**Background**

Plants that fill bags and cases at the end of a packing line still stack many of them on pallets by hand. An operator that runs such lines day and night, and repairs its own machines, needs a palletizing robot arm on its own pedestal. The maker is a machine builder in iron and steel. It builds 300 a year by hand assembly, with jigs and fixtures but no press tools.

**Goals**

- Carry 160 kg, gripper included.
- Bring the gripper's mounting face to 2,250 mm from the turning axis at any height from 1,200 to 2,500 mm above the floor, and at 1,500 mm from the axis to any height from 800 to 2,800 mm.
- Keep that face level within 0.5° throughout.
- Make eight lifts a minute, each with a loaded quarter turn in 1.5 s and a quarter turn back in the same time.
- Turn through a full circle, and turn the gripper 180° each way.
- Let the fitter replace the cables that cross the turning axis with the arm in place.

**Constraints**

- Anchored foot within 1,400 mm square; at most 2,300 kg with the pedestal.
- Gripper interface: ISO 9409-1-160-6-M10.
- Supply: three-phase 200 V, 6.5 kVA, from a separate control cabinet; air at 6 bar. The gripper has two double-acting air functions.
- Stop circuit to ISO 13849-1 category 3, and a mechanical stop at both ends of each of the arm's three main movements.
- Four photoelectric sensors watch the conveyor beside the pedestal, 580 to 660 mm above the floor. Their mounts clamp on 14 mm rods.
- Indoor hall, 0 to 40 °C, with abrasive dust from the bags.

The designer's answer:

## What one lift asks

A quarter turn in 1.5 s, half of it speeding up and half braking, needs 4 × 1.57 / 1.5² = 2.8 rad/s² and peaks at 120°/s. Eight lifts a minute leave 7.5 s for each. The gripper's turning axis stands 240 mm ahead of the wrist, so the load also tips the wrist with 160 × 9.81 × 0.24 = 377 N m.

## Keeping motors off the arm

| Choice | At the brief's limits | Result |
|---|---|---|
| Motors at shoulder, elbow and wrist | At 2,250 mm reach the load alone puts 160 × 9.81 × 2.04 = 3.2 kN m on the shoulder. A 97 kg elbow drive adds 0.9 kN m | Rejected |
| Forearm driven from the shoulder by crank and rod | The load acts on the upper arm's drive only at the elbow: 160 × 9.81 × 0.97 = 1.5 kN m | Chosen |
| Level held by a wrist motor | 377 N m at standstill, over four times what the gripper's own drive is rated for, carried at the arm's end | Rejected |
| Level held by two link loops | No motor; more joints to seal | Chosen |

So there are four driven axes: J1 turns the frame, J2 the upper arm, J3 the crank and forearm, J4 the gripper.

## Lengths and pedestal height

The shoulder lies 210 mm ahead of J1 and 810 mm above the mounting face. The upper arm is 970 mm long and the forearm 1,200 mm. J2 moves from 40° back to 85° forward, J3 from 20° up to 90° down, and the controller holds J3 less J2 between -60° and 59°. This reaches 2,540 mm.

The brief's lowest point asks 84° of J3, and from 100° on the arm could reach the base. J3's lower buffer is met at 91° and yields 20 mm at a radius of 206 mm, another 6°, so the arm should stop by 97°. But if the controller fails at full speed, load and wrist bring ½ × 207 × (1.2 × 2.02)² = 0.6 kJ and a driving motor adds 10.9 × 0.097 = 1.1 kJ, over the buffer's 1.2 kJ. At J2's rear buffer, 222 mm from the shoulder, the same sum is ½ × 207 × (0.97 × 1.92)² + 10,900 × 0.09 = 1,340 J, also too much. So J2 and J3 need limit switches at both ends that cut their motors ahead of the buffers; what the moving links and rotors then leave for each buffer has to be worked out.

At 1,500 mm from J1 the tool face covers 493 mm below to 1,963 mm above the mounting face. The brief's heights then need a pedestal between 837 and 1,293 mm; it is 1,200 mm.

## Three loops that must not fold flat

- **Drive loop:** crank and forearm tail are both 400 mm. At the ends of travel the rod still works on 400 × sin 30° = 200 mm. J3's peak torque puts 10.9 / 0.2 = 54 kN in it, about 54 MPa in the 80 × 60 × 4 tube.
- **Lower levelling loop:** the bowed link runs from the frame to the elbow lever and stays 25° from dead centre.
- **Upper levelling loop:** it comes within 21° with J3 20° up, where the lever works on 141 mm. The resting load then puts 377 / 0.141 = 2.7 kN in the levelling rod.

Each link eye has two 32008 taper roller bearings behind lip seals, against the dust. The wrist lever is held by friction under ten M8 screws, so it slips in a crash and is reset with a spirit level.

## Torque at each axis

| Axis | Needed | Rated / peak | Carried by |
|---|---|---|---|
| J1 | 1,900 kg m² (estimate) × 2.8 = 5,300 N m; averaged over the cycle, 5,300 × √(3/7.5) = 3,350 | 3,610 / 9,080 N m | Crossed roller bearing, 400 × 550 × 70 |
| J2 | 4,060 N m of weight (estimate) | 4,330 / 10,900 N m | Reducer's bearings, and a 6022 ball bearing between arm and crank |
| J3 | (160 + 47) × 9.81 × 1.2 = 2,440 N m for load and wrist; 2,580 in all (estimate) | 4,330 / 10,900 N m | Reducer's bearings |
| J4 | 12 kg m² for a bag × 5.6 rad/s² = 67 N m, for a half turn in 1.5 s | 82 / 246 N m | Reducer's bearings |

J1 to J3 share one 5.5 kW motor with a brake, so the operator stocks one spare. The ratios are 129, 154.8 and 154.8. J4 has a 400 W motor at 81 to 1. Without a brake the gripper could turn when power is off, so this motor has one too: it holds 1.3 × 81 = 105 N m, against the 67 N m of J4's own swings. It makes the motor 32 mm longer, which clears the forearm because J3 ends at 90°.

## A full circle with cables and a stop

The J1 motor stands on the turning axis, so no cable can pass up the middle. The cores form a flat band on edge, which doubles back between the base's neck and a bell under the frame. It rolls rather than slides, and unwinds 228° each way.

A fixed stop would prevent a full turn. Instead a dog takes a loose ring along, and the ring's buffer meets a rib at 220°. A limit switch trips at about 181°. At full speed the arm holds ½ × 1,900 × 2.43² = 5.6 kJ. The brake takes an estimated 4.5 kJ of it, and the buffer, good for 1.2 kJ, the rest. Five buffers on the frame end J2 and J3, and two on the upper arm limit the elbow.

## Pieces for 300 a year

| Pieces | Material | Process | What it asks of the shape |
|---|---|---|---|
| Base, turning frame, bell, motor plates, upper arm, crank, elbow lever, bowed link, stop ring | Ductile iron | Sand casting; seats machined | Rounded inside corners; openings for cores; 1.5° draft on the arm, crank, lever, link and stop ring |
| Forearm | S355 plate, 4.76 to 25.4 mm, with turned hubs | Cut, rolled, welded | Bearing seats bored after welding |
| Drive and levelling rods | S355 | Sawn tube, milled eyes, welded | Both eyes bored in one fixture |
| Wrist lever | S355 plate, 25.4 mm | Plasma cut, bored | Flat |
| Wrist housing | Aluminium A356 | Cast, milled | Light at the arm's end |
| Link, crank and tail pins, elbow and wrist shafts | 42CrMo4 | Turned, hardened, ground | Undercuts at the shoulders |
| Bushes, sleeves, clamp parts, tool spool, sensor stalks | C45 | Turned | Round |
| Pedestal | S235 tube and plate | Sawn, cut, welded | Top faced where the base stands |
| Covers, plates, brackets | S235, DC01 | Laser cut, some bent | Stock thicknesses |
| Switch and rod dogs; stop dog | S235; C45 | Milled | Simple blocks |

The forearm is welded because 6.35 mm sides are enough, except at seams across the stress. Cast with the upper arm's 10 mm wall, they would be 1.6 times as thick, far out on the arm.

Motors, reducers, bearings, seals, buffers, switches, valves and connectors are bought.

## Leads, air and the stop circuit

Three connectors at the rear of the base take the cabinet's cables. A 32 mm conduit runs up the arm, fast on each link and free across each joint. It feeds two 5/2 valves on the wrist. The stop's two channels have separate connectors and cables, and two relays in series release the brakes.

## Building and servicing

1. Weld, bore and paint the pedestal, forearm and rods.
2. Lay the stop ring in the base, then lower in the frame with its bell and J1 reducer, and lay the cable band.
3. Set this on the pedestal's two pins; fit the upper arm and crank between the shoulder reducers.
4. Add forearm, links and wrist, setting each bearing pair with shims, or at the elbow with its spacer.
5. Fit the arm's harness and the last covers, grease, level the wrist, and zero the axes on pins through reamed holes.

A 160 × 80 hatch in the base's neck lets the cable band be changed with the arm in place. The J2 and J3 motors come off sideways, but their brakes go with them, so the arm must be propped first. The bolt-on locks for this, from the frame to the upper arm and crank, are missing. Their plates, and the holes for them in all three castings, have to be worked out for one and a half times the estimated 4,060 and 2,580 N m: 6,090 and 3,870 N m.

## Check against the brief

| Target | Verdict |
|---|---|
| 160 kg | Not shown yet: weight alone takes an estimated 94% of J2's rated torque; the average with acceleration has to be worked out from the weighed links, then tested |
| 2,250 mm out, 1,200 to 2,500 high | Met: 1,041 to 2,880 mm |
| 1,500 mm out, 800 to 2,800 high | Met: 707 to 3,163 mm |
| Level within 0.5° | Met by geometry: both loops are parallelograms, and 0.1 mm in a link's length tilts the face by 0.1 / 141 = 0.04° at worst; under load to be tested |
| Eight lifts a minute, 1.5 s turns | J1's turns open: the 7% in hand rests on an estimated inertia, which must be worked out from the finished pieces; the whole cycle, with J2 and J3 moving, to be tested |
| Full circle; gripper 180° each way | Met: 360°; 220° each way |
| Cables changed with the arm in place | Met by size: rolled up, the 112 mm band is 112 / π + 8 = 44 mm across, passes the bell's 56 mm hole and is laid by the hatch; to be tried |
| Foot within 1,400 mm | Met: 1,240 mm |
| 2,300 kg | 1,960 kg estimated; to be weighed |
| Gripper interface | Met in bore, screw holes, pin hole and the flange's 200 mm; one of 185 mm would leave the gripper's face 7.5 mm without support all round |
| 6.5 kVA | J1's swings average 2 × 4.17 kJ / 7.5 s = 1.1 kW but peak at 5,300 × 2.09 = 11 kW; how much of that the cabinet must store has to be worked out; total to be tested |
| Air for two functions | Missed: the air ends at the valves on the wrist, with four outlets. The hoses on to the turning gripper need slack for 220° each way; their length, path and clamps have to be worked out with the gripper |
| Category 3 stop | Two channels provided; to be validated |
| Mechanical stops | Fitted at both ends of J2 and J3, to be tested once both have their limit switches; missed at J1, whose stop falls short without its brake |
| Four sensors, 580 to 660 mm | Met: 596 and 641 mm |
| Dust, 0 to 40 °C | Joints sealed, J1 motor fan-cooled; to be tested |

Weak spots:

- The J1 buffer has little reserve and relies on the brake. It needs a long absorber that takes hold by 190° and stops all 5.6 kJ without the brake before 228°, and ring, dog and ribs reshaped for it; from 220° on, that would ask 5.6 / 0.14 = 40 kN m, too much for the bell's screws.
- On a compressed buffer one elbow-lever bearing sees an estimated 57 kN against a static rating of about 71 kN.
- The forearm's welds see an estimated stress range of 64 MPa, and need a fatigue test. Day and night bring 4.2 million lifts a year, but a fillet weld across the stress, class 80 in EN 1993-1-9, bears only 2 × (80/64)³ = 3.9 million; to last for years such seams may see no more than 0.737 × 80 / 1.35 = 44 MPa, so they must move to where the stress is lower or get thicker plate, which eats into J2's last 6%. Until then the forearm misses the operator's running day and night. The life of reducers, bearings and cable band at that rate also has to be worked out, from their makers' ratings. The model below has neither this change nor J1's absorber, the limit switches of J2 and J3, the arm's locks or the gripper's hoses; all of them hold up its release.

design.py (build123d, millimetres) builds the pieces and their assembly, and ends with product, the parts list, where each made piece names the folder of its shop programs. Its other words: bodies: what moves as one, the first standing still; joins: how the copies of a body hold; joints: a tree, each at 0 in the pose drawn; stops: copies that meet at the end of a range; loops: pins that close a linkage; couples: gears, screws, belts and cables; followers: pushed along until they touch; cables: drawn only; order: each copy with the way it comes from, and how far; show: about six seconds of the product at work; stands: false if it is held, hung or bolted down; mounted: what a wall, door or bench holds; pushed: stays until it is moved on; yearly: how many are made in a year; spec: the ratings, loads, sizes and flows of such a product; drives: what moves each axis; tools: tool points with their payload; unit: two parts of one bought reducer or screw; tolerances: datums, sizes and fits that matter, by piece. Part 1 of 6:

FILE: design.py
"""Four-axis parallel-link palletizing robot on its pedestal. The arm points to -x; the near side is -y."""

import functools
import math
from dataclasses import dataclass, replace

from build123d import *


# ---------------------------------------------------------------- axes and links
MOUNT_Z = 1200  # pedestal top above the floor
SHOULDER_X, SHOULDER_Z = -210, 810  # J2 and J3, from J1 and the mounting face
UPPER_ARM = 970
CRANK = 400  # the forearm's tail has the same length
FOREARM, WRIST_DROP = 1200, 35
HAND_X, TOOL_Z = -240, -190  # J4 and the tool face, from the wrist pivot
ANCHOR_ARM, ANCHOR_ANGLE, ANCHOR_R = 400, 20, 50  # lower levelling loop
LEVEL_ARM, LEVEL_ANGLE = 400, 141  # upper levelling loop; it comes within 21 degrees of dead centre at J3's upper end
J1_RATIO, SHOULDER_RATIO, J4_RATIO = 129, 154.8, 81
MOTOR_RATED, MOTOR_PEAK, J4_RATED, J4_PEAK, EFFICIENCY = 35, 88, 1.27, 3.8, 0.8  # N m
PLAY, PRESS, LEAD_IN = 0.04, 0.06, 1  # a located fit's play, a pressed one's interference, and a chamfer
CONE_FIT, CONE_PLAY, CUP_FIT, SHIM = 0.01, 0.02, 0.04, 1  # taper bearings: inner rings on short pins and on long shafts, outer rings; shims are chosen at assembly
UNDERCUT = (0.6, 0.3, 2.5, 15)  # DIN 509 E, at the shoulders of hardened shafts: radius, depth, width, slope
SPIGOT_PLAY = 0.2  # at the large spigots of the turning frame
DRAFT, EDGE_R, BLEND = 1.5, 6, 4  # of castings
EDGE_BREAK, CAST_BREAK = 0.5, 3  # ground off the edges of large plates; cast in, where a machined face runs out

# ---------------------------------------------------------------- stock plate and screws
T1, T3, T5, T6, T10, T13, T19, T25 = 1.52, 3.04, 4.76, 6.35, 9.53, 12.7, 19.05, 25.4
PITCH = {3: 0.5, 4: 0.7, 5: 0.8, 6: 1, 8: 1.25, 10: 1.5, 12: 1.75, 14: 2, 16: 2, 20: 2.5}
TAP_DRILL = {3: 2.5, 4: 3.3, 5: 4.2, 6: 5, 8: 6.8, 10: 8.5, 12: 10.2, 14: 12, 16: 14, 20: 17.5}
CLEARANCE = {3: 3.4, 4: 4.5, 5: 5.5, 6: 6.6, 8: 9, 10: 11, 12: 13.5, 16: 17.5, 20: 22}
SINK = {4: (8, 4.5), 5: (10, 5.5), 6: (11, 6.5), 8: (15, 8.5), 10: (18, 11), 12: (20, 13), 16: (26, 17)}  # counterbores
CAP_HEAD = {3: (5.5, 2.5), 4: (7, 3), 5: (8.5, 4), 6: (10, 5), 8: (13, 6), 10: (16, 8), 12: (18, 10), 16: (24, 14), 20: (30, 17)}  # head, key
HEXAGON = {6: (10, 4), 8: (13, 5.3), 10: (16, 6.4), 20: (30, 12.5)}  # across flats, head
UP, DOWN, NEAR, FAR, FRONT, REAR = (0, 0, 1), (0, 0, -1), (0, -1, 0), (0, 1, 0), (-1, 0, 0), (1, 0, 0)

# ---------------------------------------------------------------- pedestal
TOP_PLATE, FOOT_PLATE = 1000, 1240
BOX, TUBE, TUBE_WALL, TUBE_RADIUS = 990, 160, 6, 12
RAIL_LENGTH = BOX - 2 * TUBE
FACED_WIDTH, FACED_THICK = 740, 23  # the top plate under the robot
POST_LENGTH = MOUNT_Z - T19 - FACED_THICK
PANEL_HEIGHT, PANEL_RECESS = POST_LENGTH - 2 * TUBE, 20
MANHOLE, ANCHOR_HOLE, ANCHOR_PITCH = 420, 24, 1130
LOCATOR_Y, LOCATOR, LOCATOR_SHANK, PIN_FIT = 326, (16, 13), (12, 12), 0.02  # DIN 6321 pins: across and long
EDGE_HOLE_X = -8
STALKS, STALK_Y, STALK_D, STALK_LENGTH, STALK_THREAD = (-162, -51, 244, 423), -560, 14, 320, 16
STALK_POST_D, STALK_POST, VENT_HOLE = 25, 280, 4
SENSOR_Z, TIE_DROPS, TIE_WIDTH, SENSOR_LEAD = (597, 597, 552, 552), (32, 125, 215), 4.8, 6

# ---------------------------------------------------------------- base, heights from the mounting face
BASE_HALF, BASE_FOOT, BASE_FLOOR, BASE_WALL = 348, 28, 18, 12
DRUM_R, LIP_R, LIP_REAR, LIP_Z, DECK_Z, DECK_THICK = 330, 400, 345, 191, 216, 20
BASE_FRONT, BLOCK_HALF = -355, 150
TOWER_X, TOWER_REAR, TOWER_Z = 360, 478, 352
PAD_X, PAD_Z = 268, 274
TOWER_NOSE, TOWER_NOSE_WIDTH = [(TOWER_X + 2, 284), (TOWER_X + 2, 350), (TOWER_X - 16, 338, 4), (TOWER_X - 16, 296, 4)], 20
LIP_BLEND = [(LIP_REAR - 10, -200), (LIP_REAR, -200), (LIP_REAR, -BLOCK_HALF, 24), (LIP_REAR + 26, -BLOCK_HALF)]  # where the lip runs into the tower
NECK_BORE_R, WAIST_R, NECK_R, NECK_Z = 190, 210, 238, 277
FLOOR_BOSS_R, J1_OUTPUT_Z, RELIEF_FROM, RELIEF_TO, RELIEF = 150, 45, 205, 300, 6
FOOT_OUTLINE = [(-382, -245, 20), (-275, -BASE_HALF, 40), (275, -BASE_HALF, 40), (382, -245, 20), (382, -BLOCK_HALF - 8, 6), (TOWER_REAR - 4, -BLOCK_HALF - 8, 4)]
INNER_BOLTS, OUTER_BOLTS, BOLT_SEAT_Z = (250, 270), (352, 224), 23
FRONT_WINDOW, REAR_WINDOW = (220, 116, 111), (236, 260, 170)  # wide, high, middle; drill, tap and gauge reach the gland's hole through the rear one
COVER_LAP, EARTH_AT, J1_STOP_HOLES = 22, (420, 60), (55, 60, (412, 0))
INLET_ANGLE, INLET_Z, PIPE_D, PIPE_LENGTH = 40, 36, 12, 200  # grease goes in under the J1 reducer and out above it, each by a pipe
HATCH, HATCH_JAMB, HATCH_SCREWS = (160, 80, 267), 18, 64  # in the far side of the neck: wide, high, middle
HATCH_CORNER, HATCH_BLEND, KEY_HOLE = 10, 8, 20  # the radii at its boss's corners and foot; the holes in floor and deck

# ---------------------------------------------------------------- turntable bearing
SLEW_BORE, SLEW_OD, SLEW_HEIGHT, SLEW_Z, SLEW_PITCH, SLEW_ROLLER = 400, 550, 70, 350, 474, 14
SLEW_INNER_PCD, SLEW_OUTER_PCD, SLEW_SCREWS, SLEW_SPIGOT = 432, 518, 16, 8
SLEW_TOP, SLEW_FLOAT = SLEW_Z + SLEW_HEIGHT, 0.8  # the frame finds its own centre on the outer ring, which is screwed tight last
SLEW_NIPPLE_Z, SLEW_PORT, PORT_RING, PORT_SEAT = 429, (0, -SLEW_OUTER_PCD / 2), (10, 2), (14, 1.5)  # its grease crosses the seat inside an O-ring, to a port between two screws

# ---------------------------------------------------------------- main reducer, from its output face
CASE_OD, CASE_SPIGOT, CASE_PCD, CASE_SCREWS = 370, 324, 345, 24
CASE_FROM, FLANGE_FROM, FLANGE_TO, CASE_TO = 10, 90, 113, 125
CARRIER_D, CARRIER_LENGTH, CARRIER_PCD, CARRIER_PILOT, PILOT_HEIGHT = 284, 96, 230, 100, 6
WAY_R, WAY_D, PLUG_THREAD, PLUG_LENGTH = 110, 6, 10, 8  # grease passes the carrier by three ways
SPUR_D, PINION_D, SLEEVE_D, CASE_CORD, MOTOR_SEAT, J1_MOTOR_SEAT = 110, 58, 60, 4, 185, 325

# ---------------------------------------------------------------- large servo motor, from its flange face
MOTOR_SQUARE, MOTOR_CORNERS, MOTOR_FLANGE, MOTOR_PILOT, MOTOR_PCD = 180, 230, 18, 114.3, 200
MOTOR_SHAFT, SHAFT_LENGTH, MOTOR_KEY = 42, 79, (12, 8, 50, 5)  # key: wide, high, long, sunk
STATOR_D, ROTOR_D, CORE_FROM, CORE_TO, WINDING, BRAKE_DISC = 165, 100, 32, 134, 12, (130, 166, 172)
STATOR_TO, BRAKE_TO, FINS_TO, ENCODER_TO, BRAKE_D, ENCODER_D = 150, 190, 202, 232, 172, 78
POWER_SOCKET, ENCODER_SOCKET = (-12, -108, 135), (22, -62, 217)
POWER_PLUG, ENCODER_PLUG = (40, 50, 95, 18), (16, 22, 70, 12)  # thread, outside, length, cable
FIN, FIN_PITCH = 4, 10

# ---------------------------------------------------------------- J1 bell
BELL_FROM, BELL_TO, BELL_FLANGE_D, BELL_PCD = J1_OUTPUT_Z + FLANGE_TO + T1, 448, 480, 430
BELL_RIM, BELL_CUP_D, BELL_CUP_BORE, BELL_WAIST_D, BELL_WAIST_BORE = 24, 270, 244, 160, 72
BELL_SEAT = J1_OUTPUT_Z + J1_MOTOR_SEAT
TRAY_Z, LEDGE_R, BELL_CUP_FROM, BELL_WAY_Z, STANDPIPE_R = 187, 116, 332, 347, 106
BELL_FOOT = TRAY_Z - BELL_FROM
HARNESS_R, HARNESS_ANGLE, HARNESS_HOLE, SEAL_SQUEEZE, SPOT_FACE = 166, 50, 56, 1.2, 14

# ---------------------------------------------------------------- J1 harness
# Its cores are bonded into one flat band, which stands on edge on a glide bead. Its standing run lies against the neck, on a shelf that is screwed under the deck;
# it doubles back, and its turning run lies against the bell's waist, on a ledge. So neither run slides, and it unwinds 228 degrees each way.
CORES = [8, *[6] * 16, 8]  # from below: the air hose, power, encoders, earth, the elbow's switch, brakes and 24 V
CORE_PITCH, CORE_COLUMNS, CORE_BEND = 7.5, (-0.5, -1.5, -2.5, 2.5, 1.5, 0.5), 24  # beyond the clamps they lie in three rows
SHELF_Z, SHELF_IN, SHELF_OUT, SHELF_PLATES, SHELF_PITCH, SHELF_END = DECK_Z - DECK_THICK, 132, 206, 6, 45, 8  # each plate ends so far past its first screw
SHELF_SCREW_R, SHELF_EAR, SHELF_GAP, GLIDE_BEAD = 248, 20, 0.4, 6  # the gap is in degrees
LOOP_TURN, LOOP_CLAMP, CLAMP_RIM, CLAMP_SQUEEZE = -120, (10, 20), 3, 0.8  # the clamps' seats: long, wide
INNER_CLAMP_R, OUTER_CLAMP_R, CLAMP_FOOT, CLAMP_TOP = 110, 208, SHELF_Z + GLIDE_BEAD - CLAMP_RIM, SHELF_Z + GLIDE_BEAD + sum(CORES) + CLAMP_RIM
POCKET_ANGLE, POCKET_R, POCKET_ROWS_R, POCKET_WIDTH, POCKET_ROOM, POCKET_WALL = 45, 262, 249.5, 76, 48, 10
POCKET_BLEND = 6  # the radius at the feet of its two walls

# ---------------------------------------------------------------- turning frame
SKIRT_R, SKIRT_Z, TABLE_R, TABLE_FROM, TABLE_TO, WELL_R = 288, 343, 315, 440, 480, 192
OUTPUT_Y = 150  # the carriers' faces, each side of the middle
SEAT_Y = OUTPUT_Y + FLANGE_FROM
RING_Y, EAR_IN, WEB_IN, EAR_OUT, WEB_OUT, RIB_OUT, RING_R = 188, 195, 200, 215, 232, 252, 200
SEAT_LAND, ROOT_R, ROOT_X = 36, 20, (-180, 170)  # the blends at the cheeks' feet
# outlines from the shoulder: x, z, corner radius
CHEEK = [(-106, -337, 10), (394, -337), (280, -80, 200), (205, 95, 150), (100, 208, 140), (-60, 208, 120),
         (-205, 165, 18), (-222, 120, 30), (-210, -159, 60), (-180, -234, 30), (-180, -275, 20)]
BETWEEN_CHEEKS = [(-40, -330), (420, -330), (420, 300), (-260, 300), (-260, -215), (-150, -215, 8), (-150, -270, 6), (-98, -315, 20), (-60, -315, 20)]
CHEEK_FACET = [(-420, -WEB_OUT, 655), (-215, -WEB_OUT, 490), (-345, -200, 480)]
REAR_RIB = [(150, 128), (240, 182), (400, -206), (322, -232), (258, -86, 180), (186, 82, 80)]  # the ribs end at the cheek's edge
FRONT_RIB = [(-95, 220), (-240, 220), (-240, -140), (-198, -140), (-205, 118, 16), (-194, 150, 8), (-112, 176)]
RIB_RUN_OUT = 60  # the rear rib's foot sinks into the cheek
EAR = [(40, 150), (200, -60), (280, -72, 10), (324, -19, 20), (311, 20, 30), (268, 66, 50), (274, 170, 16), (217, 262, 16), (175, 262, 16), (146, 240, 20), (80, 246, 24)]
EAR_RECESS = [(120, 100), (230, -54), (276, -58, 4), (312, -16, 14), (301, 14, 20), (256, 58, 40), (260, 166, 8), (209, 246, 8), (180, 248, 8), (130, 208, 10)]
EAR_RIB = [(205, 84), (262, 90), (262, 104), (200, 98)]
LIFTING_EYE, LIFTING_HOLE = (159, 193), 44
CHEEK_HOLE, TRANSPORT_HOLE, BRACKET_HOLES = (301, -267), (-29, -268), [(196, 219), (234, 158), (285, -9)]
MASTER_PIN, J1_MASTER, J2_MASTER, J3_MASTER = 12, (TABLE_R - 13, -20), (70, -205), BRACKET_HOLES[2]  # a pin through two links finds each axis's zero

# ---------------------------------------------------------------- end stops
# A buffer is met square, a degree past the range, and takes 1.2 kJ in 20 mm with 150 kN at most. J2 falling forward at full speed has two
BUFFER_D, BUFFER_HEIGHT, BUFFER_STUD, BUFFER_BOSS, BUFFER_RIM = 80, 40, 20, 36, 44
J2_RANGE, J3_RANGE, ELBOW_STOPS, OVERRUN = (-40, 85), (-20, 90), (-62, 61.3), 1  # the elbow's angle is J3 - J2
FORWARD_BUFFERS_Y, BACK_BUFFER_Y, DOWN_BUFFER_Y, UP_BUFFER_Y, CLOSING_BUFFER_Y = (-42, 42), 128, -144, -120, -48
FRONT_STRIKE_Z, BACK_STRIKE, HORN_STRIKE_R, FLAT_STRIKE, TAIL_STRIKE_X = 138, (-110, -222), 206, 40, 216  # where the links meet them
LEDGE_FOOT, SHELF_FOOT, SHELF_RIB, SHELF_RIB_FOOT = [(-140, -245), (-140, -292), (-200, -292)], [(-152, -240), (-170, -230)], 28, [(-92, -322), (-160, -275)]
# J1 turns a full circle, so its stop trails: a dog under the reducer's case takes a ring along, and the ring's buffer meets a rib of the drum at 220 degrees.
# From the limit switch at 181 the brake takes 4.5 of the 5.6 kJ at full speed and reach, and the buffer the rest by 225, before the harness is unwound
J1_STOP, STOP_DOG_HALF, STOP_DOG_IN, STOP_DOG_HEIGHT = 220, 27, 163.5, 60
STOP_BORE, STOP_OD, STOP_RING, STOP_HEIGHT = 306, 334, 10, 96
STOP_TOOTH, STOP_TOOTH_IN, STOP_TOOTH_OUT = 12, 168, 194  # half its angle, and its radii
STOP_SWING = J1_STOP - 180 + STOP_DOG_HALF + STOP_TOOTH
STOP_SEAT, STOP_BACK = (186, 124, 54), (218, 100)  # along and across the radius that the dog pushes on, so that dog and buffer push in one line; and up
KEEPERS, KEEPER_R, KEEPER_SPACER, KEEPER_WASHER = (-60, 60), 178, (13, 18, STOP_RING + 1), (13, 37, 3)  # two washers lie over its rim, where its block never comes
STOP_BEVEL = 224  # so that the ring, tilted, passes the neck
STOP_RIB, STOP_RIB_IN, STOP_RIB_NECK = 32, 136, 208  # its neck passes outside the shelf
STOP_RIB_NOSE, STOP_RIB_BLEND = 8, 5  # it also props the deck, so it is rounded and blended all round

# ---------------------------------------------------------------- motor plate, from the reducer's flange
PLATE_OD, PLATE_RIM, PLATE_STEP_D, PLATE_DOME_D = 372, 30, 312, 256  # the rim keeps the counterbores above the grease chamber
PLATE_HEIGHT = MOTOR_SEAT - FLANGE_TO
SEAL_OD, SEAL_WIDTH, SEAL_WASHER, PILOT_DEPTH = 80, 8, 1, 5
PORT_R, PORT_ANGLE = 106, 15

# ---------------------------------------------------------------- upper arm, from the shoulder
ARM_HALF, ARM_WALL, ARM_FRONT, ARM_REAR, ARM_TOP, ARM_KNEE = 100, 10, -168, 104, 770, 600
HUB_R, ARM_HEEL_R = 148, 136
SUPPORT_BORE, SUPPORT_OD, SUPPORT_WIDTH = 110, 170, 28  # ball bearing 6022: the arm's near wall rests on the crank's hub, so that both cheeks carry it
SUPPORT_BOSS_D, SUPPORT_BOSS, SUPPORT_SHOULDERS, SUPPORT_FLOAT = 200, 36, (124, 156), 3  # its inner ring slides on the journal, so far each way
FORK_IN, FORK_OUT, FORK_R, FORK_BOSS_D, FORK_BOSS = 92, 132, 100, 170, 4
FORK_STEP = [(ARM_FRONT + 4, 606), (ARM_REAR + 1, 790)]
FORK_WEB = [(40, ARM_TOP - 40), (ARM_REAR, ARM_TOP - 40), (ARM_REAR, ARM_TOP + 40), (40, ARM_TOP + 40)]  # each side wall runs on into the fork, out to its rear edge
WINDOW_AT, WINDOW = (-22, 474), (100, 106, 42)
HEEL_LUG, LUG_OUT = [(BACK_STRIKE[0], -60), (BACK_STRIKE[0], -262, 6), (-76, -272, 12), (70, -110)], OUTPUT_Y - 4  # as it stands at its stop
FRONT_PAD, CLOSING_BEAM_X = [(ARM_FRONT, 50), (ARM_FRONT + 34, 85), (ARM_FRONT + 34, 195), (ARM_FRONT, 230)], 62  # inside, behind the buffers
HEEL_SLOT_Y, HEEL_SLOT, HEEL_SLOT_ENDS = 55, 60, (-80, 110)  # the conduit lies free in it at every angle: its front end's x, its upper end's z
INNER_CLIP, INNER_CLIP_BOSS = (-45, 260), 11
SWITCH_FIN, SWITCH_FIN_Y, SWITCH_FIN_THICK = [(ARM_REAR - 6, 280), (182, 298, 6), (182, 352, 6), (ARM_REAR - 6, 370)], 51, 12
LEAD_CLIP_Y, LEAD_CLIPS_Z = -74, (520, 700)

# ---------------------------------------------------------------- crank, levers and links
CRANK_THICK, CRANK_WEB, CRANK_BOSS_R, CRANK_PIN_D, CRANK_PIN_PCD, CRANK_PIN_SCREWS = 40, 16, 100, 112, 90, 12
CRANK_OUTLINE = [(0, 0, 152), (195, -110, 112), (CRANK, 0, CRANK_BOSS_R), (262, 152, -80), (205, 152, -80), (0, 0, 152)]  # circles that it runs round; it touches the hub again before the horn
HORN_ANGLE, HORN, HORN_HEAD, HORN_OUT = 131, [(226, -40, 10), (234, -6, 6), (166, 12, -12)], [(176, -6, 6), (176, -42, 6)], -178  # from its radial face
FLAT_PAD, FLAT_PAD_IN = (80, 30), -84  # widens the lower flat for its buffer
CRANK_POCKET = [(178, -30, 12), (130, -160, 16), (235, -190, 40), (330, -115, 16), (290, 25, 16)]
LEVER_IN, LEVER_THICK, LEVER_TIP_R, LEVER_HUB_R, WRIST_LEVER_OUT = 180, 25, 40, 45, 167
LEVER_OUT, LEVER_PARTING = LEVER_IN + LEVER_THICK, LEVER_IN + LEVER_THICK / 2
LEVER_HEEL = (-44, -16, 56)
LEVER_WINDOW = [(-25, 68, 30), (270, 120, 12), (-200, 188, 14)]
BOW_OUTSIDE = [(35, -35), (218, 146, 260), (262, 385, 330), (105, 738, 500), (48, UPPER_ARM + 11)]
BOW_INSIDE = [(-48, UPPER_ARM - 11), (36, 735, 600), (172, 410, 250), (116, 150, 200), (-30, 39)]
BOW_THICK = 44
ROD_TUBE, LEVEL_TUBE = (80, 60, 4), (40, 40, 3)  # wide, thick, wall
EYE_R, EYE_WIDTH, EYE_STUB, EYE_STUB_WIDTH, EYE_RIB, EYE_RIB_BORE = 50, 60, 72, 88, 4, 60
EYE_GAP = 5  # between an eye and its lever
BOW_Y, LEVER_HUB_IN = LEVER_IN - EYE_GAP - EYE_WIDTH / 2, FORK_OUT + EYE_GAP
LEVEL_Y, WRIST_LEVEL_Y = (y + EYE_GAP + EYE_WIDTH / 2 for y in (LEVER_OUT, WRIST_LEVER_OUT))  # the levelling rod passes outside the elbow lever's hub
DOG_Z, DOG_PLATE, DOG_BOSS, DOG_BOLT_X = 175, 10, 26, 48
DOG_OUTLINE = [(-60, -52, 10), (60, -52, 10), (60, 22, 20), (18, 58, 14), (-18, 58, 14), (-60, 22, 20)]
DOG_CAM = [(-32, -52), (32, -52), (20, 18, 6), (-20, 18, 6)]


@dataclass(frozen=True)
class Taper:
    """A taper roller bearing, with the seal that runs beside it."""

    name: str
    bore: float
    od: float
    width: float
    cone: float
    cup: float
    rollers: int
    roller_d: float
    angle: float
    track: float
    seal: float
    grams: tuple


EYE_BEARING = Taper("32008", 40, 68, 19, 19, 14.5, 22, 6.6, 13.9, 50, 8, (89, 181))
WRIST_BEARING = Taper("30210", 50, 90, 21.75, 20, 17, 20, 9.4, 16, 70, 10, (178, 362))
ELBOW_BEARING = Taper("30212", 60, 110, 23.75, 22, 19, 19, 11.8, 14.9, 90, 12, (290, 590))
EYE_BACK = EYE_RIB / 2 + EYE_BEARING.width  # from an eye's middle to the back of each inner ring
PIN_SPIGOT, END_WASHER, END_PILOT, END_FLOOR, PIN_WASHER, TAIL_SOCKET = 30, 15, 3, 4, 10, 23

# ---------------------------------------------------------------- forearm, from the elbow
FORE_HALF, TIP_R, ELBOW_LOBE_R = 65, 62, 88
FORE_SIDE, LOBE_BLEND = T6, 30  # the side plates, and the radius where their edge runs into the elbow's lobe
FORE_IN = FORE_HALF - FORE_SIDE
FORE_TOP = [(364, 170), (135, 351, 500), (-208, 351, 1500), (-578, 277, 2900), (-995, 130, 900)]  # then on to the tip
FORE_ROOF = [*FORE_TOP[:-1], (-820, 192, 400), (-1010, 92, 400)]  # the top plate sinks between the sides, clear of the J4 motor
FORE_BELLY, BELLY_SEAM, THROAT_BEND = [(-760, 24, 1800), (-322, 86, 420)], (-288, 86), (-217, 86, 420)  # from the tip
TAIL_FLOOR_Z, TAIL_FLOOR, TAIL_FLOOR_TO = 16, T13, 256
TAIL_CHEEK = [(200, TAIL_FLOOR_Z + TAIL_FLOOR + 10, 10), (TAIL_FLOOR_TO + 4, TAIL_FLOOR_Z + TAIL_FLOOR - 30, -30), (CRANK, 0, EYE_R), (330, 60, 82), (290, 180, 12), (205, 150, 15)]
DOUBLER_POINT = [(-1066, -50), (-1034, -16), (-1038, 50), (-1075, 84)]
ELBOW_HUB_D, ELBOW_HUB_HALF, ELBOW_SHOULDER, WELD_CHAMFER = 150, 75, 38, 3
HUB_PLAY = 0.4  # in the side plates' cut holes
ELBOW_HUB_R = (ELBOW_HUB_D - HUB_PLAY) / 2
THROAT_ANGLE, TAIL_FLOOR_FROM = 152, math.sqrt(ELBOW_HUB_R ** 2 - TAIL_FLOOR_Z ** 2)  # throat and tail floor are butt-welded to the elbow hub
ELBOW_BULKHEAD, ELBOW_BULKHEAD_ANGLE, BULKHEAD_VENT = 350.4, 129, 8  # from the hub to the top plate, welded all round: it keeps the box square as J1 swings
WRIST_HUB_D, WRIST_HUB_HALF, WRIST_SHOULDER = 104, 77, 44
ELBOW_BACK, WRIST_BACK = ELBOW_SHOULDER + ELBOW_BEARING.width, WRIST_SHOULDER + WRIST_BEARING.width
BUSH_FLANGE_D, BUSH_FLANGE, SHAFT_HEAD_D, SHAFT_HEAD_FROM, SHAFT_HEAD = 136, 12, 98, 138, 10
BUSH_D, BUSH_STEP, BUSH_FLOOR, BUSH_CLOSES = 100, 88, 122, 0.03  # the press seat, larger than the seal's track, and how far it closes the bore
SPACER_D, SPACER_COLLAR = 72, (98, 10)
LEVER_EYE_Y = LEVER_HUB_IN + EYE_WIDTH / 2
TAIL_CAP_D, TAIL_BOSS_D, TAIL_PCD = 76, 46, 63

# ---------------------------------------------------------------- wrist, from its pivot
WRIST_IN, WRIST_OUT, WRIST_R, WRIST_BOTTOM, WRIST_DECK, WRIST_NOSE = 80, 110, 70, -40, -4, -318
WRIST_PLAN = [(-78, -WRIST_OUT), (-266, -WRIST_OUT, 10), (WRIST_NOSE, -48, 10)]
WRIST_EDGE_R = 2
WRIST_CHEEK = [(-252, WRIST_BOTTOM + 3, 3), (-110, WRIST_BOTTOM - 60, -60), (0, 0, WRIST_R), (-240, 36, 15)]
WRIST_POCKET = (-120, 44, 104, 22)  # middle, long, wide, deep
WRIST_CAP_D, WRIST_CAP, WRIST_DISH_D, WRIST_CAP_PCD = 126, 10, 94, 110
CLAMP_D, CLAMP_PILOT, CLAMP_RING, CLAMP_PCD, CLAMP_HUB_PCD, CLAMP_SCREWS = 140, 104, 14, 78, 114, 10
J4_OUTPUT_Z, J4_CASE_OD, J4_SPIGOT, J4_PCD, J4_CARRIER_D, J4_CARRIER_PCD, J4_PILOT = -72, 146, 120, 134, 104, 68, 40
J4_FLANGE_FROM, J4_FLANGE_TO, J4_CASE_TO, J4_CHAMBER = 12, WRIST_BOTTOM - J4_OUTPUT_Z, 42, 20
J4_SQUARE, J4_MOTOR_PILOT, J4_MOTOR_PCD, J4_FLANGE, J4_BODY, J4_CAP_D, J4_CAP_TO = 80, 70, 90, 8, 84, 50, 104
J4_SHAFT, J4_SHAFT_LENGTH, J4_KEY, J4_SLEEVE, J4_GEAR_SKIRT, J4_SEAL_OD = 14, 30, (5, 5, 16, 3), 22, 2, 35
WRIST_EYE, WRIST_EYE_R, WRIST_EYE_HOLE = (-250, 300), 36, 32  # the wrist is slung by its lever
SPOOL_D, SPOOL_BORE, SPOOL_ROOF, TOOL_D, TOOL_THICK, TOOL_PCD = 120, 100, 16, 200, 10, 160  # its bore, screw holes and pin hole to ISO 9409-1-160-6-M10
POST_HEIGHT = 80
VALVE_BOX, VALVE_BOX_Z = (POST_HEIGHT + T1, 200, 88), 11  # deep, wide, high; its middle
VALVE_PLATE_TOP, VENT_SLOT, VENT_PITCH = 78, (9, 52, 3), 32
VALVE_AT, VALVE_SIZE, VALVE_LEAD_HOLE, GROMMET_HOLE = (-47, 16), (60, 27, 18), (52, 23), 25
COIL_LENGTH, VALVE_PLUG, VALVE_PLUG_LEAD = 38, (15.5, 25), 30  # plugs to EN 175301-803, form C
MANIFOLD, MANIFOLD_SCREWS, OUTLETS_X, SUPPLY_Y, FITTING = (60, 64, 21), 52, -10, -22, (14, 18)  # long, wide, high; from its middle
COVER_BEND, COVER_GAP = T1 + 2, T1 + 2.5  # outer radius, and the open corners
CONDUIT_HOLE, CONDUIT_ENTRY, ELBOW_RISE = 32.5, (73, 54), 40  # across, and from the valve plate
ENTRY_WIDTH, ENTRY_TOP, ENTRY_SCREWS = 48, VALVE_BOX_Z + VALVE_BOX[2] / 2, (26, 70)  # the elbow's bracket fills a corner of the cover's top, so the cover comes off alone

# ---------------------------------------------------------------- harness and its fittings
CONDUIT_D, CLIP_BAND, CLIP_TAB, CLIP_LEGS, CLIP_WIDTH, WASHER = 32, 3, 6, 2.2, 15, 1.6  # band with its liner; from the band to the screw
CLIP_LIFT = CONDUIT_D / 2 + CLIP_BAND
CLIP_SCREW = CLIP_LIFT + CLIP_TAB
RAIL_WIDTH, RAIL_SPACER, RAIL_BOSS_D = 42, 15, 16
FORE_CLIPS = [(-128, 166, 8), (-600, 119, 10), (-997, 8, 0)]  # screw x, z and the conduit's slope
TIP_SPACER, CLIP_PAD, WEAR_SLEEVE, SLEEVE_TIES = 24, (44, 62), 36, (-14, 14)  # the last clip stands outside the wrist's cheek; the rails' pads: long, wide
ARM_CLIPS = [(0, 550, 90), (20, 785, 83)]
WRIST_BRACKET_X, WRIST_BRACKET_WIDTH, WRIST_BRACKET_TOP, WRIST_FLANGE, WRIST_FLANGE_DROOP = -182, 52, 52, 92, 15
WRIST_CLIP = (-197, 79)  # x, and along the flange
WRIST_LOOP = [(60, -198, -27), (38, -282, -91), (-15, -360, -118), (-89, -392, -99), (-156, -370, -44), (-181, -293, 15)]  # stands out far enough for the whole of J3
FAN_SIDE, FAN_DEPTH, FAN_PITCH, FAN_DUCT, FAN_X, FAN_Z = 120, 25, 105, 116, 146, 515
FAN_BRACKET_WIDTH, FAN_BRACKET_REAR, FAN_BRACKET_TOP, FAN_BRACKET_SCREWS, GRILLE_HOLE, GRILLE_PITCH = 124, 176, 578, (165, 45), 11, 15
BLOCK_X, BLOCK_SIZE, BLOCK_FOOT, BLOCK_SCREWS = 238, (76, 200, 100), 4, (50, 256)  # harness distributor
TABLE_CLIP, TABLE_TIES = (-170, 150), (-70, 190)
TABLE_LEAD = (TABLE_CLIP[1] + POWER_PLUG[3] / 2 + CLIP_BAND + CLIP_TAB, TABLE_TO + POWER_PLUG[3] / 2 + CLIP_BAND)  # y and z in the clip
SHOULDER_WAY = [(-118, 338, 488), (-54, 314, 495), (43, 278, 506), (56, 275, 507), (215, 238, 514)]  # of the shoulder motors' leads, each side
SHOULDER_BEND, SHOULDER_TIES = 120, (1, 3)  # the points of that way at which they are tied
HOOD_Y, HOOD_Z, HOOD_SIZE, HOOD_SCREWS = (-88, -24, 40), 98, (43, 93, 106), (32, 103)  # hoods of size 16 B: wide, high, long
HOOD_GLANDS, GLAND_LENGTH = ((22, 22), (-6, 14), (-30, 14)), 26  # height in the hood, cable
AIR_INLET, AIR_HOSE, AIR_THREAD = (92, HOOD_Z), 8, 16
BOARD_SIZE, BOARD_SCREWS, BOARD_Z, BOARD_LIFT, BOARD_THICK = (130, 80, 3), (120, 70), 228, 10, 1.6
BOARD_HOLE, SWITCH_PLUG, ELBOW_PLUG, ARM_PLUG = 3.2, (-42, 31), (-14, 31), (28, 31)  # on the board
CABINET_PLUGS = [(30, -31), (-12, -31), (-41, -31)]  # one for each hood: supply and outputs, and the stop's channels B and A
SWITCH_SIZE, SWITCH_PIVOT, SWITCH_SCREWS, PROXIMITY_HEIGHT = (58, 40, 30), 16, (28, 28), 10  # long, wide, high
J1_SWITCH_X, SWITCH_GLAND_AT, ARM_SWITCH_AT, SWITCH_LEAD = 303, (95, 288), (149, 325), 6
J1_DOG = [(-350, -3, 2), (-302, -3, 10), (-298, -28, 3), (-271, -28, 3)]  # it tilts the switch's lever by 11 degrees at each end of J1; that trips at 20
J1_DOG_HEIGHT = 26


# ================================================================ helpers
def polar(radius, angle):
    return radius * math.cos(math.radians(angle)), radius * math.sin(math.radians(angle))


def ring(pcd, count, start=0.0):
    return [polar(pcd / 2, start + 360 * k / count) for k in range(count)]


def turned(points, angle):
    """Points (x, z, radius), turned anticlockwise about the origin."""
    return [(*tuple(Vector(x, z).rotate(Axis.Z, angle))[:2], *r) for x, z, *r in points]


def grid(wide, high, middle=(0, 0)):
    return [(middle[0] + i * wide / 2, middle[1] + k * high / 2) for i in (-1, 1) for k in (-1, 1)]


def both_sides(points):
    """Half an outline, closed by its mirror image in the x axis."""
    return points + [(x, -y, *r) for x, y, *r in reversed(points)]


def from_shoulder(points):
    return [(x + SHOULDER_X, z + SHOULDER_Z, *r) for x, z, *r in points]


def at_z(z, points):
    return [(p[0], p[1], z) for p in points]


def at_y(y, points):
    return [(p[0], y, p[1]) for p in points]


def at_x(x, points):
    return [(x, p[0], p[1]) for p in points]


def rounded(points):
    """Lines through the points (x, y), with an arc at each corner that has a radius (x, y, r)."""
    spots, edges, corners = [Vector(*p[:2]) for p in points], [], []
    for k, (p, spot) in enumerate(zip(points, spots)):
        if len(p) < 3 or not p[2]:
            corners.append([spot])
            continue
        back, on = (spots[k - 1] - spot).normalized(), (spots[(k + 1) % len(spots)] - spot).normalized()
        half = math.acos(back.dot(on)) / 2
        leg, rise = p[2] / math.tan(half), p[2] / math.sin(half) - p[2]
        corners.append([spot + back * leg, spot + (back + on).normalized() * rise, spot + on * leg])
    for k, corner in enumerate(corners):
        if len(corner) == 3:
            edges.append(Edge.make_three_point_arc(*corner))
        following = corners[(k + 1) % len(corners)][0]
        if following != corner[-1]:
            edges.append(Edge.make_line(corner[-1], following))
    return Wire(edges)


def outline(points):
    face = Face(rounded(points))
    return face if face.normal_at().Z > 0 else -face


def tangent(a, b):
    """The ends of the line that runs anticlockwise from circle a to circle b, each (x, y, r); a negative radius is a hollow."""
    way = math.atan2(b[1] - a[1], b[0] - a[0]) - math.acos((a[2] - b[2]) / math.dist(a[:2], b[:2]))
    return [Vector(c[0] + c[2] * math.cos(way), c[1] + c[2] * math.sin(way)) for c in (a, b)]


def belt(circles):
    """The face inside a belt laid anticlockwise round the circles."""
    lines, edges = [tangent(a, b) for a, b in zip(circles, circles[1:] + circles[:1])], []
    for before, line, circle in zip(lines[-1:] + lines, lines, circles):
        if circle[2]:
            edges.append(Edge.make_tangent_arc(before[1], before[1] - before[0], line[0]))
        edges.append(Edge.make_line(*line))
    return Face(Wire(edges))


def strip(points, thick):
    """The section of a bent plate: the points lie on one face, and the metal to the left of them."""
    spots, inner = [Vector(*p[:2]) for p in points], []
    ways = [(b - a).normalized() for a, b in zip(spots, spots[1:])]
    for p, spot, before, after in zip(points, spots, ways[:1] + ways, ways + ways[-1:]):
        left = Vector(-before.Y - after.Y, before.X + after.X) / (1 + before.dot(after))
        moved = spot + left * thick
        inner.append((moved.X, moved.Y, p[2] - math.copysign(thick, before.cross(after).Z)) if len(p) > 2 else (moved.X, moved.Y))
    return outline(points + inner[::-1])


def disc(d, at=(0, 0)):
    return Face(Wire.make_circle(d / 2)).moved(Location(at))


def oblong(wide, high, radius, at=(0, 0)):
    return outline([(at[0] + i * wide / 2, at[1] + k * high / 2, radius) for i, k in ((-1, -1), (1, -1), (1, 1), (-1, 1))])


def sector(inner, outer, start, end):
    """The part of a ring between two angles."""
    return ((disc(2 * outer) - disc(2 * inner)) & outline([(0, 0), polar(2 * outer, start), polar(2 * outer, end)])).face()


def slab(face, y0, y1, taper=0, mode=Mode.ADD):
    """Extrudes an outline in x and z from y0 to y1."""
    return extrude(Plane.XZ.offset(-y0) * face, amount=abs(y1 - y0), dir=(0, y1 - y0, 0), taper=taper, mode=mode)


def cast_slab(face, y0, y1, radius):
    """A slab with draft, and rounded edges on its face at y1."""
    with BuildPart(mode=Mode.PRIVATE) as body:
        slab(face, y0, y1, DRAFT)
        fillet(body.edges().group_by(Axis.Y)[-1 if y1 > y0 else 0], radius)
    return body.part


def layer(face, z0, z1, taper=0, mode=Mode.ADD):
    """Extrudes an outline in x and y from z0 to z1."""
    return extrude(Plane.XY.offset(z0) * face, amount=abs(z1 - z0), dir=(0, 0, z1 - z0), taper=taper, mode=mode)


def wall(face, x0, x1, mode=Mode.ADD):
    """Extrudes an outline in y and z from x0 to x1."""
    return extrude(Plane.YZ.offset(x0) * face, amount=abs(x1 - x0), dir=(x1 - x0, 0, 0), mode=mode)


def spin(points, mode=Mode.ADD):
    """Revolves a half section (r, z, corner radius) about z."""
    return revolve(Plane.XZ * outline(points), Axis.Z, mode=mode)


def stepped(start, *steps, bore=False, edge=LEAD_IN / 2):
    """The profile (r, z) of a shaft or bore of steps (diameter, to z), with a chamfer on each outer edge but those of screw holes."""
    points, side, radii = [], -1 if bore else 1, [d / 2 for d, _ in steps]
    for k, (r, (_, end)) in enumerate(zip(radii, steps)):
        proud = [(not 0 <= n < len(steps) or side * (r - radii[n]) > 0) and (r > 10 or not bore) for n in (k - 1, k + 1)]
        points += [(r - side * edge, start), (r, start + edge)] if proud[0] else [(r, start)]
        points += [(r, end - edge), (r - side * edge, end)] if proud[1] else [(r, end)]
        start = end
    return points


@dataclass(frozen=True)
class Turned:
    """A round piece: its outer profile and its bore, both with z rising. A blind bore ends on the axis."""

    outside: list
    inside: list = ()
    hardened: bool = False

    @property
    def undercuts(self):
        """For each inside corner of a hardened piece, the points (r, z) that take its place, from the journal to the shoulder."""
        (radius, depth, width, slope), cuts = UNDERCUT, {}
        ramp = depth / math.tan(math.radians(slope))
        for before, (r, z), after in zip(self.outside, self.outside[1:], self.outside[2:]) if self.hardened else ():
            for journal, shoulder, side in ((before, after, -1), (after, before, 1)):
                if journal[0] == r < shoulder[0] and shoulder[1] == z:
                    cuts[r, z] = [(r, z + side * width), (r - depth, z + side * (width - ramp)), (r - depth, z, radius)]
        return cuts

    @property
    def finished(self):
        """The outer profile with its undercuts."""
        return [p for corner in self.outside for p in sorted(self.undercuts.get(corner, [corner]), key=lambda p: p[1])]

    def spin(self):
        (_, low), (_, high) = self.outside[0], self.outside[-1]
        inside = list(self.inside) or [(0, low), (0, high)]
        inside = [(0, low)] * (inside[0][1] > low) + inside + [(0, high)] * (inside[-1][1] < high)
        return spin(self.finished + inside[::-1])


@dataclass(frozen=True)
class Holes:
    """Equal holes: their mouths, and the way out of the metal. Kinds: drilled, tapped, or bored to a fit."""

    name: str
    at: list
    out: tuple
    d: float
    depth: float
    kind: str = "drilled"
    through: bool = False
    sink: tuple = ()
    point: float = 140
    fine: float = 0  # the pitch, if it isn't coarse
    broken: bool = False  # the mouth's edge is taken off

    @property
    def mouth(self):
        return self.sink[0] if self.sink else self.d

    @property
    def pitch(self):
        return self.fine or PITCH[self.d]

    @property
    def tap_drill(self):
        return self.d - self.fine if self.fine else TAP_DRILL[self.d]

    @property
    def drilled_depth(self):
        return self.depth + (3 * self.pitch if self.kind == "tapped" and not self.through else 0)

    def seats(self, lift=0.0):
        """Where screws stand whose heads bear so far outside the mouths, or else on the counterbores' floors."""
        return [Plane(p, z_dir=self.out).offset(lift - (self.sink[1] if self.sink and not lift else 0)).location for p in self.at]

    def threads(self):
        ends = [tuple(Vector(p) - Vector(self.out) * self.depth) for p in self.at]
        return [{"male": False, "d": self.d, "pitch": self.pitch, "from": a, "to": b} for a, b in zip(self.at, ends)]

    def cut(self):
        r, end = self.d / 2, -self.depth
        if self.sink:
            points = [(self.sink[0] / 2, 0), (self.sink[0] / 2, -self.sink[1]), (r, -self.sink[1]), (r, end)]
        elif self.kind == "bored":
            points = [(r + LEAD_IN / 2, 0), (r, -LEAD_IN / 2), (r, end)]
        else:
            points = [(r, 0), (r, end)]
        if self.broken:
            points[:1] = [(self.mouth / 2 + EDGE_BREAK, 0), (self.mouth / 2, -EDGE_BREAK)]
        if self.kind == "tapped" and not self.through:
            r, end = self.tap_drill / 2, -self.drilled_depth
            points += [(r, -self.depth), (r, end)]
        tip = 0 if self.through or self.kind == "bored" else r / math.tan(math.radians(self.point / 2))
        tool = Solid.revolve(Plane.XZ * outline([(0, 0), *points, (0, end - tip)]), 360, Axis.Z)
        with Locations(*[Plane(p, z_dir=self.out) for p in self.at]):
            add(tool, mode=Mode.SUBTRACT)


def tapped(name, at, out, size, depth, through=False):
    return Holes(name, at, out, size, depth, "tapped", through)


def cleared(name, at, out, size, depth, sunk=False):
    return Holes(name, at, out, CLEARANCE[size], depth, through=True, sink=SINK[size] if sunk else ())


def bored(name, at, out, d, depth, through=False):
    return Holes(name, at, out, d, depth, "bored", through)


def deburred(holes):
    """Holes that lie open to the hand."""
    return replace(holes, broken=True)


def clamping(at, out, depth):
    """Holes by which a casting is bolted to the mill's table."""
    return cleared("clamping holes", at, out, 8, depth)


def plugged_way(name, at, out, depth, d=WAY_D):
    """A grease way, with the thread for a taper plug or a pipe at its mouth."""
    return [Holes(f"{name} thread", [at], out, PLUG_THREAD, 11, "tapped", fine=1, point=118), Holes(name, [at], out, d, depth, point=118)]


def buffer_holes(point, looks, angle, ys, about=(0, 0)):
    """Seats for the buffers that a face meets once it has turned through the angle. Point, looks: the face as drawn, and the angle of its normal."""
    (x, z), (u, w) = *turned([tuple(Vector(point) + Vector(polar(BUFFER_HEIGHT, looks)))[:2]], angle), polar(-1, looks + angle)
    return tapped("buffer holes", [(about[0] + x, y, about[1] + z) for y in ys], (u, 0, w), 12, BUFFER_STUD + 3)


def footing(holes, *points):
    """Points (across, under) from a buffer's seat, as x and z."""
    (x, _, z), (u, _, w) = holes.at[0], holes.out
    return [(x + across * w - under * u, z - across * u - under * w) for across, under in points]


def sharp_edges(body, inside):
    """A casting's inside corners, or its outside edges."""
    normals = {}
    for face in body.faces():
        for edge in face.edges():
            normals.setdefault(edge, []).append(face.normal_at(edge @ 0.5))
    across = {edge: sides[0] - sides[-1] for edge, sides in normals.items()}
    return [edge for edge, step in across.items() if step.length > 0.35 and body.part.is_inside(edge @ 0.5 + step * 0.3) == inside]


def blend(body):
    """Rounds a casting's inside corners."""
    fillet(sharp_edges(body, True), BLEND)


def rims(piece, axis, *levels):
    """The outer edges of the faces square to the axis, at these levels of the piece, counted from its lowest."""
    faces = piece.faces().filter_by(axis).group_by(axis)
    return [edge for level in levels for face in faces[level] for edge in face.outer_wire().edges()]


def drill(*patterns):
    for holes in patterns:
        holes.cut()


def lathe_piece(profile, *patterns):
    with BuildPart() as piece:
        profile.spin()
        drill(*patterns)
    return piece.part


def plate_piece(face, thick, *patterns):
    with BuildPart() as piece:
        layer(face, 0, thick)
        drill(*patterns)
    return piece.part


def dressed_plate(face, thick, *patterns):
    """A plate with the outer edges of both faces broken."""
    with BuildPart() as piece:
        layer(face, 0, thick)
        chamfer(rims(piece, Axis.Z, 0, -1), EDGE_BREAK)
        drill(*patterns)
    return piece.part


def dressed_slab(face, y0, y1, *patterns):
    """The same, of an outline in x and z."""
    with BuildPart() as piece:
        slab(face, y0, y1)
        chamfer(rims(piece, Axis.Y, 0, -1), EDGE_BREAK)
        drill(*patterns)
    return piece.part


CENTRE = [(0, 0)]
WAYS = ring(2 * WAY_R, 3, 90)
ANCHOR, LEVEL = polar(ANCHOR_ARM, ANCHOR_ANGLE), polar(LEVEL_ARM, LEVEL_ANGLE)
TIP = (-FOREARM, -WRIST_DROP)
LEVEL_ROD = math.hypot(*TIP)
CASE_RING = ring(CASE_PCD, CASE_SCREWS, 7.5)
CARRIER_RING = [polar(CARRIER_PCD / 2, 30 + 120 * k + a) for k in range(3) for a in (-21, -7, 7, 21)]

MOTOR_RING = ring(MOTOR_PCD, 4, 45)
SLEW_INNER_RING, SLEW_OUTER_RING = (ring(pcd, SLEW_SCREWS, 180 / SLEW_SCREWS) for pcd in (SLEW_INNER_PCD, SLEW_OUTER_PCD))
J1_CARRIER_TURN = INLET_ANGLE - 90  # one of its grease ways lies over the inlet
BELL_RING = ring(BELL_PCD, 12, 15)
INNER_FEET, OUTER_FEET = (grid(2 * x, 2 * y) for x, y in (INNER_BOLTS, OUTER_BOLTS))


# ================================================================ pedestal
POST_HOLES = tapped("cable bracket holes", at_y(-TUBE / 2, [(-28, 931), (28, 931)]), NEAR, 8, TUBE_WALL, True)
LOCATORS = [(0, -LOCATOR_Y), (0, LOCATOR_Y)]
TOP_PLATE_HOLES = [tapped("base screw holes", at_z(FACED_THICK, INNER_FEET + OUTER_FEET), UP, 20, FACED_THICK, True),
                   bored("locating pin holes", at_z(FACED_THICK, LOCATORS), UP, LOCATOR_SHANK[0], FACED_THICK, True),
                   tapped("edge hole", [(EDGE_HOLE_X, -TOP_PLATE / 2, T25 / 2)], NEAR, 6, 12)]
POST_VENTS = deburred(clamping(at_z(T25, grid(BOX - TUBE, BOX - TUBE)), UP, T25))  # they also hold the plate while it is faced
STALK_HOLE = tapped("stalk hole", at_z(STALK_POST, CENTRE), UP, 10, STALK_THREAD + 4)
RAIL_VENT = Holes("vent", [(TUBE / 2, 0, RAIL_LENGTH / 2)], REAR, VENT_HOLE, TUBE_WALL, through=True)
STALK = Turned(stepped(-STALK_THREAD, (10, -3), (7.6, 0), (STALK_D, STALK_LENGTH), edge=LEAD_IN))


def tube(wide, high, thick, radius, length, holes, dressed=False):
    with BuildPart() as piece:
        layer(oblong(wide, high, radius), 0, length)
        if dressed:
            chamfer(rims(piece, Axis.Z, 0, -1), EDGE_BREAK)
        layer(oblong(wide - 2 * thick, high - 2 * thick, radius - thick), 0, length, mode=Mode.SUBTRACT)
        drill(holes)
    return piece.part


def make_post():
    return tube(TUBE, TUBE, TUBE_WALL, TUBE_RADIUS, POST_LENGTH, POST_HOLES)


def make_rail():
    return tube(TUBE, TUBE, TUBE_WALL, TUBE_RADIUS, RAIL_LENGTH, RAIL_VENT, dressed=True)


def make_panel():
    return plate_piece(oblong(RAIL_LENGTH, PANEL_HEIGHT, 8), T5)


def top_plate_face():
    return oblong(TOP_PLATE, TOP_PLATE, 6) - disc(MANHOLE)


def make_top_plate():
    with BuildPart() as plate:
        layer(top_plate_face(), 0, T25)
        layer(oblong(TOP_PLATE, FACED_WIDTH, 0), FACED_THICK, T25, mode=Mode.SUBTRACT)
        chamfer(rims(plate, Axis.Z, 0, -1), EDGE_BREAK)
        chamfer(ShapeList(rims(plate, Axis.Z, 1)).filter_by(Axis.Y), EDGE_BREAK)
        drill(*TOP_PLATE_HOLES, POST_VENTS)
    return plate.part


ANCHOR_HOLES = Holes("anchor holes", at_z(T19, grid(ANCHOR_PITCH, ANCHOR_PITCH) + ring(ANCHOR_PITCH, 4)), UP, ANCHOR_HOLE, T19, through=True, broken=True)


def foot_plate_face():
    with BuildSketch() as flat:
        RectangleRounded(FOOT_PLATE, FOOT_PLATE, 30)
        RectangleRounded(RAIL_LENGTH - 40, RAIL_LENGTH - 40, 40, mode=Mode.SUBTRACT)
    return flat.face()


def make_foot_plate():
    return dressed_plate(foot_plate_face(), T19, ANCHOR_HOLES)


def make_stalk_post():
    return plate_piece(disc(STALK_POST_D), STALK_POST, STALK_HOLE)


def make_stalk():
    return lathe_piece(STALK)


# ================================================================ base
def cover_screws(window):
    wide, high, z = window
    return [(i * (wide + COVER_LAP) / 2, z + k * (high + COVER_LAP) / 2) for i in (-1, 0, 1) for k in (-1, 1)]


J1_SWITCH_HOLES = tapped("limit switch holes", at_z(PAD_Z, grid(*SWITCH_SCREWS, (J1_SWITCH_X, 0))[::3]), UP, 5, BASE_WALL, True)
SLEW_INNER_HOLES = tapped("bearing screw holes", at_z(SLEW_Z, SLEW_INNER_RING), UP, 12, 27)
FOOT_HOLES = Holes("foot holes", at_z(BASE_FOOT, INNER_FEET + OUTER_FEET), UP, CLEARANCE[20], BASE_FOOT, through=True, sink=(33, BASE_FOOT - BOLT_SEAT_Z))
SWITCH_GLAND_HOLE = Holes("gland hole", at_x(TOWER_X + BASE_WALL, [SWITCH_GLAND_AT]), REAR, 12, BASE_WALL, "tapped", True, fine=1.5)
EARTH_HOLE = tapped("earth screw hole", at_y(BLOCK_HALF, [EARTH_AT]), FAR, 8, BASE_WALL, True)  # left bare round it
POCKET_OUT, POCKET_SCREWS = (*polar(1, POCKET_ANGLE), 0), grid((POCKET_WIDTH + POCKET_ROOM) / 2, 76, (0, 268))
POCKET_HOLES = tapped("pocket cover holes", [(*turned([(POCKET_R, y)], POCKET_ANGLE)[0], z) for y, z in POCKET_SCREWS], POCKET_OUT, 5, 10)
HATCH_RING = grid(HATCH[0] + HATCH_JAMB, HATCH_SCREWS, (0, HATCH[2]))
HATCH_HOLES = tapped("hatch screw holes", at_y(NECK_R, HATCH_RING), FAR, 5, 10)
SHELF_TURNS, SHELF_EARS = [SHELF_PITCH * (0.5 - k) for k in range(SHELF_PLATES)], [polar(SHELF_SCREW_R, a) for a in (0, -SHELF_PITCH / 2)]
DECK_HOLES = cleared("shelf screw holes", at_z(DECK_Z, [p for a in SHELF_TURNS for p in turned(SHELF_EARS, a)]), UP, 6, DECK_THICK)
INLET_OUT = (*polar(1, INLET_ANGLE), 0)
J1_INLET = [*plugged_way("grease inlet", (*polar(FLOOR_BOSS_R, INLET_ANGLE), INLET_Z), INLET_OUT, FLOOR_BOSS_R - WAY_R + 3),
            Holes("grease way", at_z(J1_OUTPUT_Z, turned(WAYS[:1], J1_CARRIER_TURN)), UP, WAY_D, J1_OUTPUT_Z - INLET_Z + 2, point=118)]
PIPE_HOLE = Holes("pipe hole", [(*polar(DRUM_R + 10, INLET_ANGLE), INLET_Z)], INLET_OUT, PIPE_D + 1, BASE_WALL + 14, through=True)
BASE_MASTER = bored("mastering hole", at_z(PAD_Z, [polar(*J1_MASTER)]), UP, MASTER_PIN, 14)
BASE_LOCATORS = bored("locating holes", at_z(0, LOCATORS), DOWN, LOCATOR[0], LOCATOR[1] + 2)
LIFTING_HOLES = deburred(tapped("lifting holes", at_z(TOWER_Z, [(432, -110), (432, 110)]), UP, 20, 30, True))
KEY_HOLES = [  # for the screws of the bearing's outer ring
    Holes("key holes in the floor", at_z(RELIEF, SLEW_OUTER_RING), DOWN, KEY_HOLE, BASE_FLOOR, through=True),
    Holes("key holes in the deck", at_z(DECK_Z, SLEW_OUTER_RING), UP, KEY_HOLE, 26, through=True, broken=True),
]
BASE_TOP_HOLES = [
    SLEW_INNER_HOLES,
    Holes("key holes in the lip", at_z(DECK_Z, INNER_FEET), UP, 34, DECK_Z - LIP_Z, through=True, broken=True),
    FOOT_HOLES,
    LIFTING_HOLES,
    deburred(tapped("stop block holes", at_z(TOWER_Z, grid(*J1_STOP_HOLES)), UP, 12, 20)),  # for a further stop that meets dogs under the table, where a cell limits J1 to less
    J1_SWITCH_HOLES,
    bored("carrier pilot", at_z(J1_OUTPUT_Z, CENTRE), UP, CARRIER_PILOT, PILOT_HEIGHT + 2),
]
J1_CARRIER_HOLES = cleared("carrier screw holes", at_z(0, turned(CARRIER_RING, J1_CARRIER_TURN)), DOWN, 16, J1_OUTPUT_Z, True)
BASE_COVER_HOLES = tapped("cover screw holes", at_x(BASE_FRONT, cover_screws(FRONT_WINDOW)), FRONT, 6, BASE_WALL, True)
CONNECTOR_PLATE_HOLES = tapped("plate screw holes", at_x(TOWER_REAR, cover_screws(REAR_WINDOW)), REAR, 6, BASE_WALL, True)
KEEPER_HOLES = tapped("keeper holes", at_z(BASE_FLOOR, [polar(KEEPER_R, a) for a in KEEPERS]), UP, 12, BASE_FLOOR, True)
BASE_JIG_HOLES = [KEEPER_HOLES, BASE_COVER_HOLES, CONNECTOR_PLATE_HOLES, SWITCH_GLAND_HOLE, EARTH_HOLE, POCKET_HOLES, HATCH_HOLES, DECK_HOLES, PIPE_HOLE, *J1_INLET]


def base_block(x0, x1, half, z0, z1):
    layer(oblong(x1 - x0, 2 * half, EDGE_R, ((x0 + x1) / 2, 0)), z0, z1)


def base_room(x0, x1, half, z0, z1):
    with BuildPart(mode=Mode.PRIVATE) as room:
        with Locations(((x0 + x1) / 2, 0, (z0 + z1) / 2)):
            Box(x1 - x0, 2 * half, z1 - z0)
        fillet(room.edges(), EDGE_R)
    add(room.part, mode=Mode.SUBTRACT)


def deck_boss(reach, wide, corner, foot, angle, low, top):
    """A boss on the neck. The deck bends under it at every swing of the arm, so its foot is blended."""
    plan, deck = (oblong(reach + 2 * more, wide + 2 * more, corner + more, (reach / 2, 0)).rotate(Axis.Z, angle) for more in (0, foot + 1))
    with BuildPart(mode=Mode.PRIVATE) as boss:
        layer(deck, SHELF_Z, DECK_Z)
        layer(plan, low, top)
        fillet(boss.edges(Select.NEW).group_by(Axis.Z)[-1], foot)
        layer(disc(2 * (NECK_BORE_R + 8)), low, top, mode=Mode.SUBTRACT)
        layer(Sketch([disc(KEY_HOLE + 2 * EDGE_BREAK, p) for p in SLEW_OUTER_RING]), DECK_Z, top, mode=Mode.SUBTRACT)
    add(boss.part)
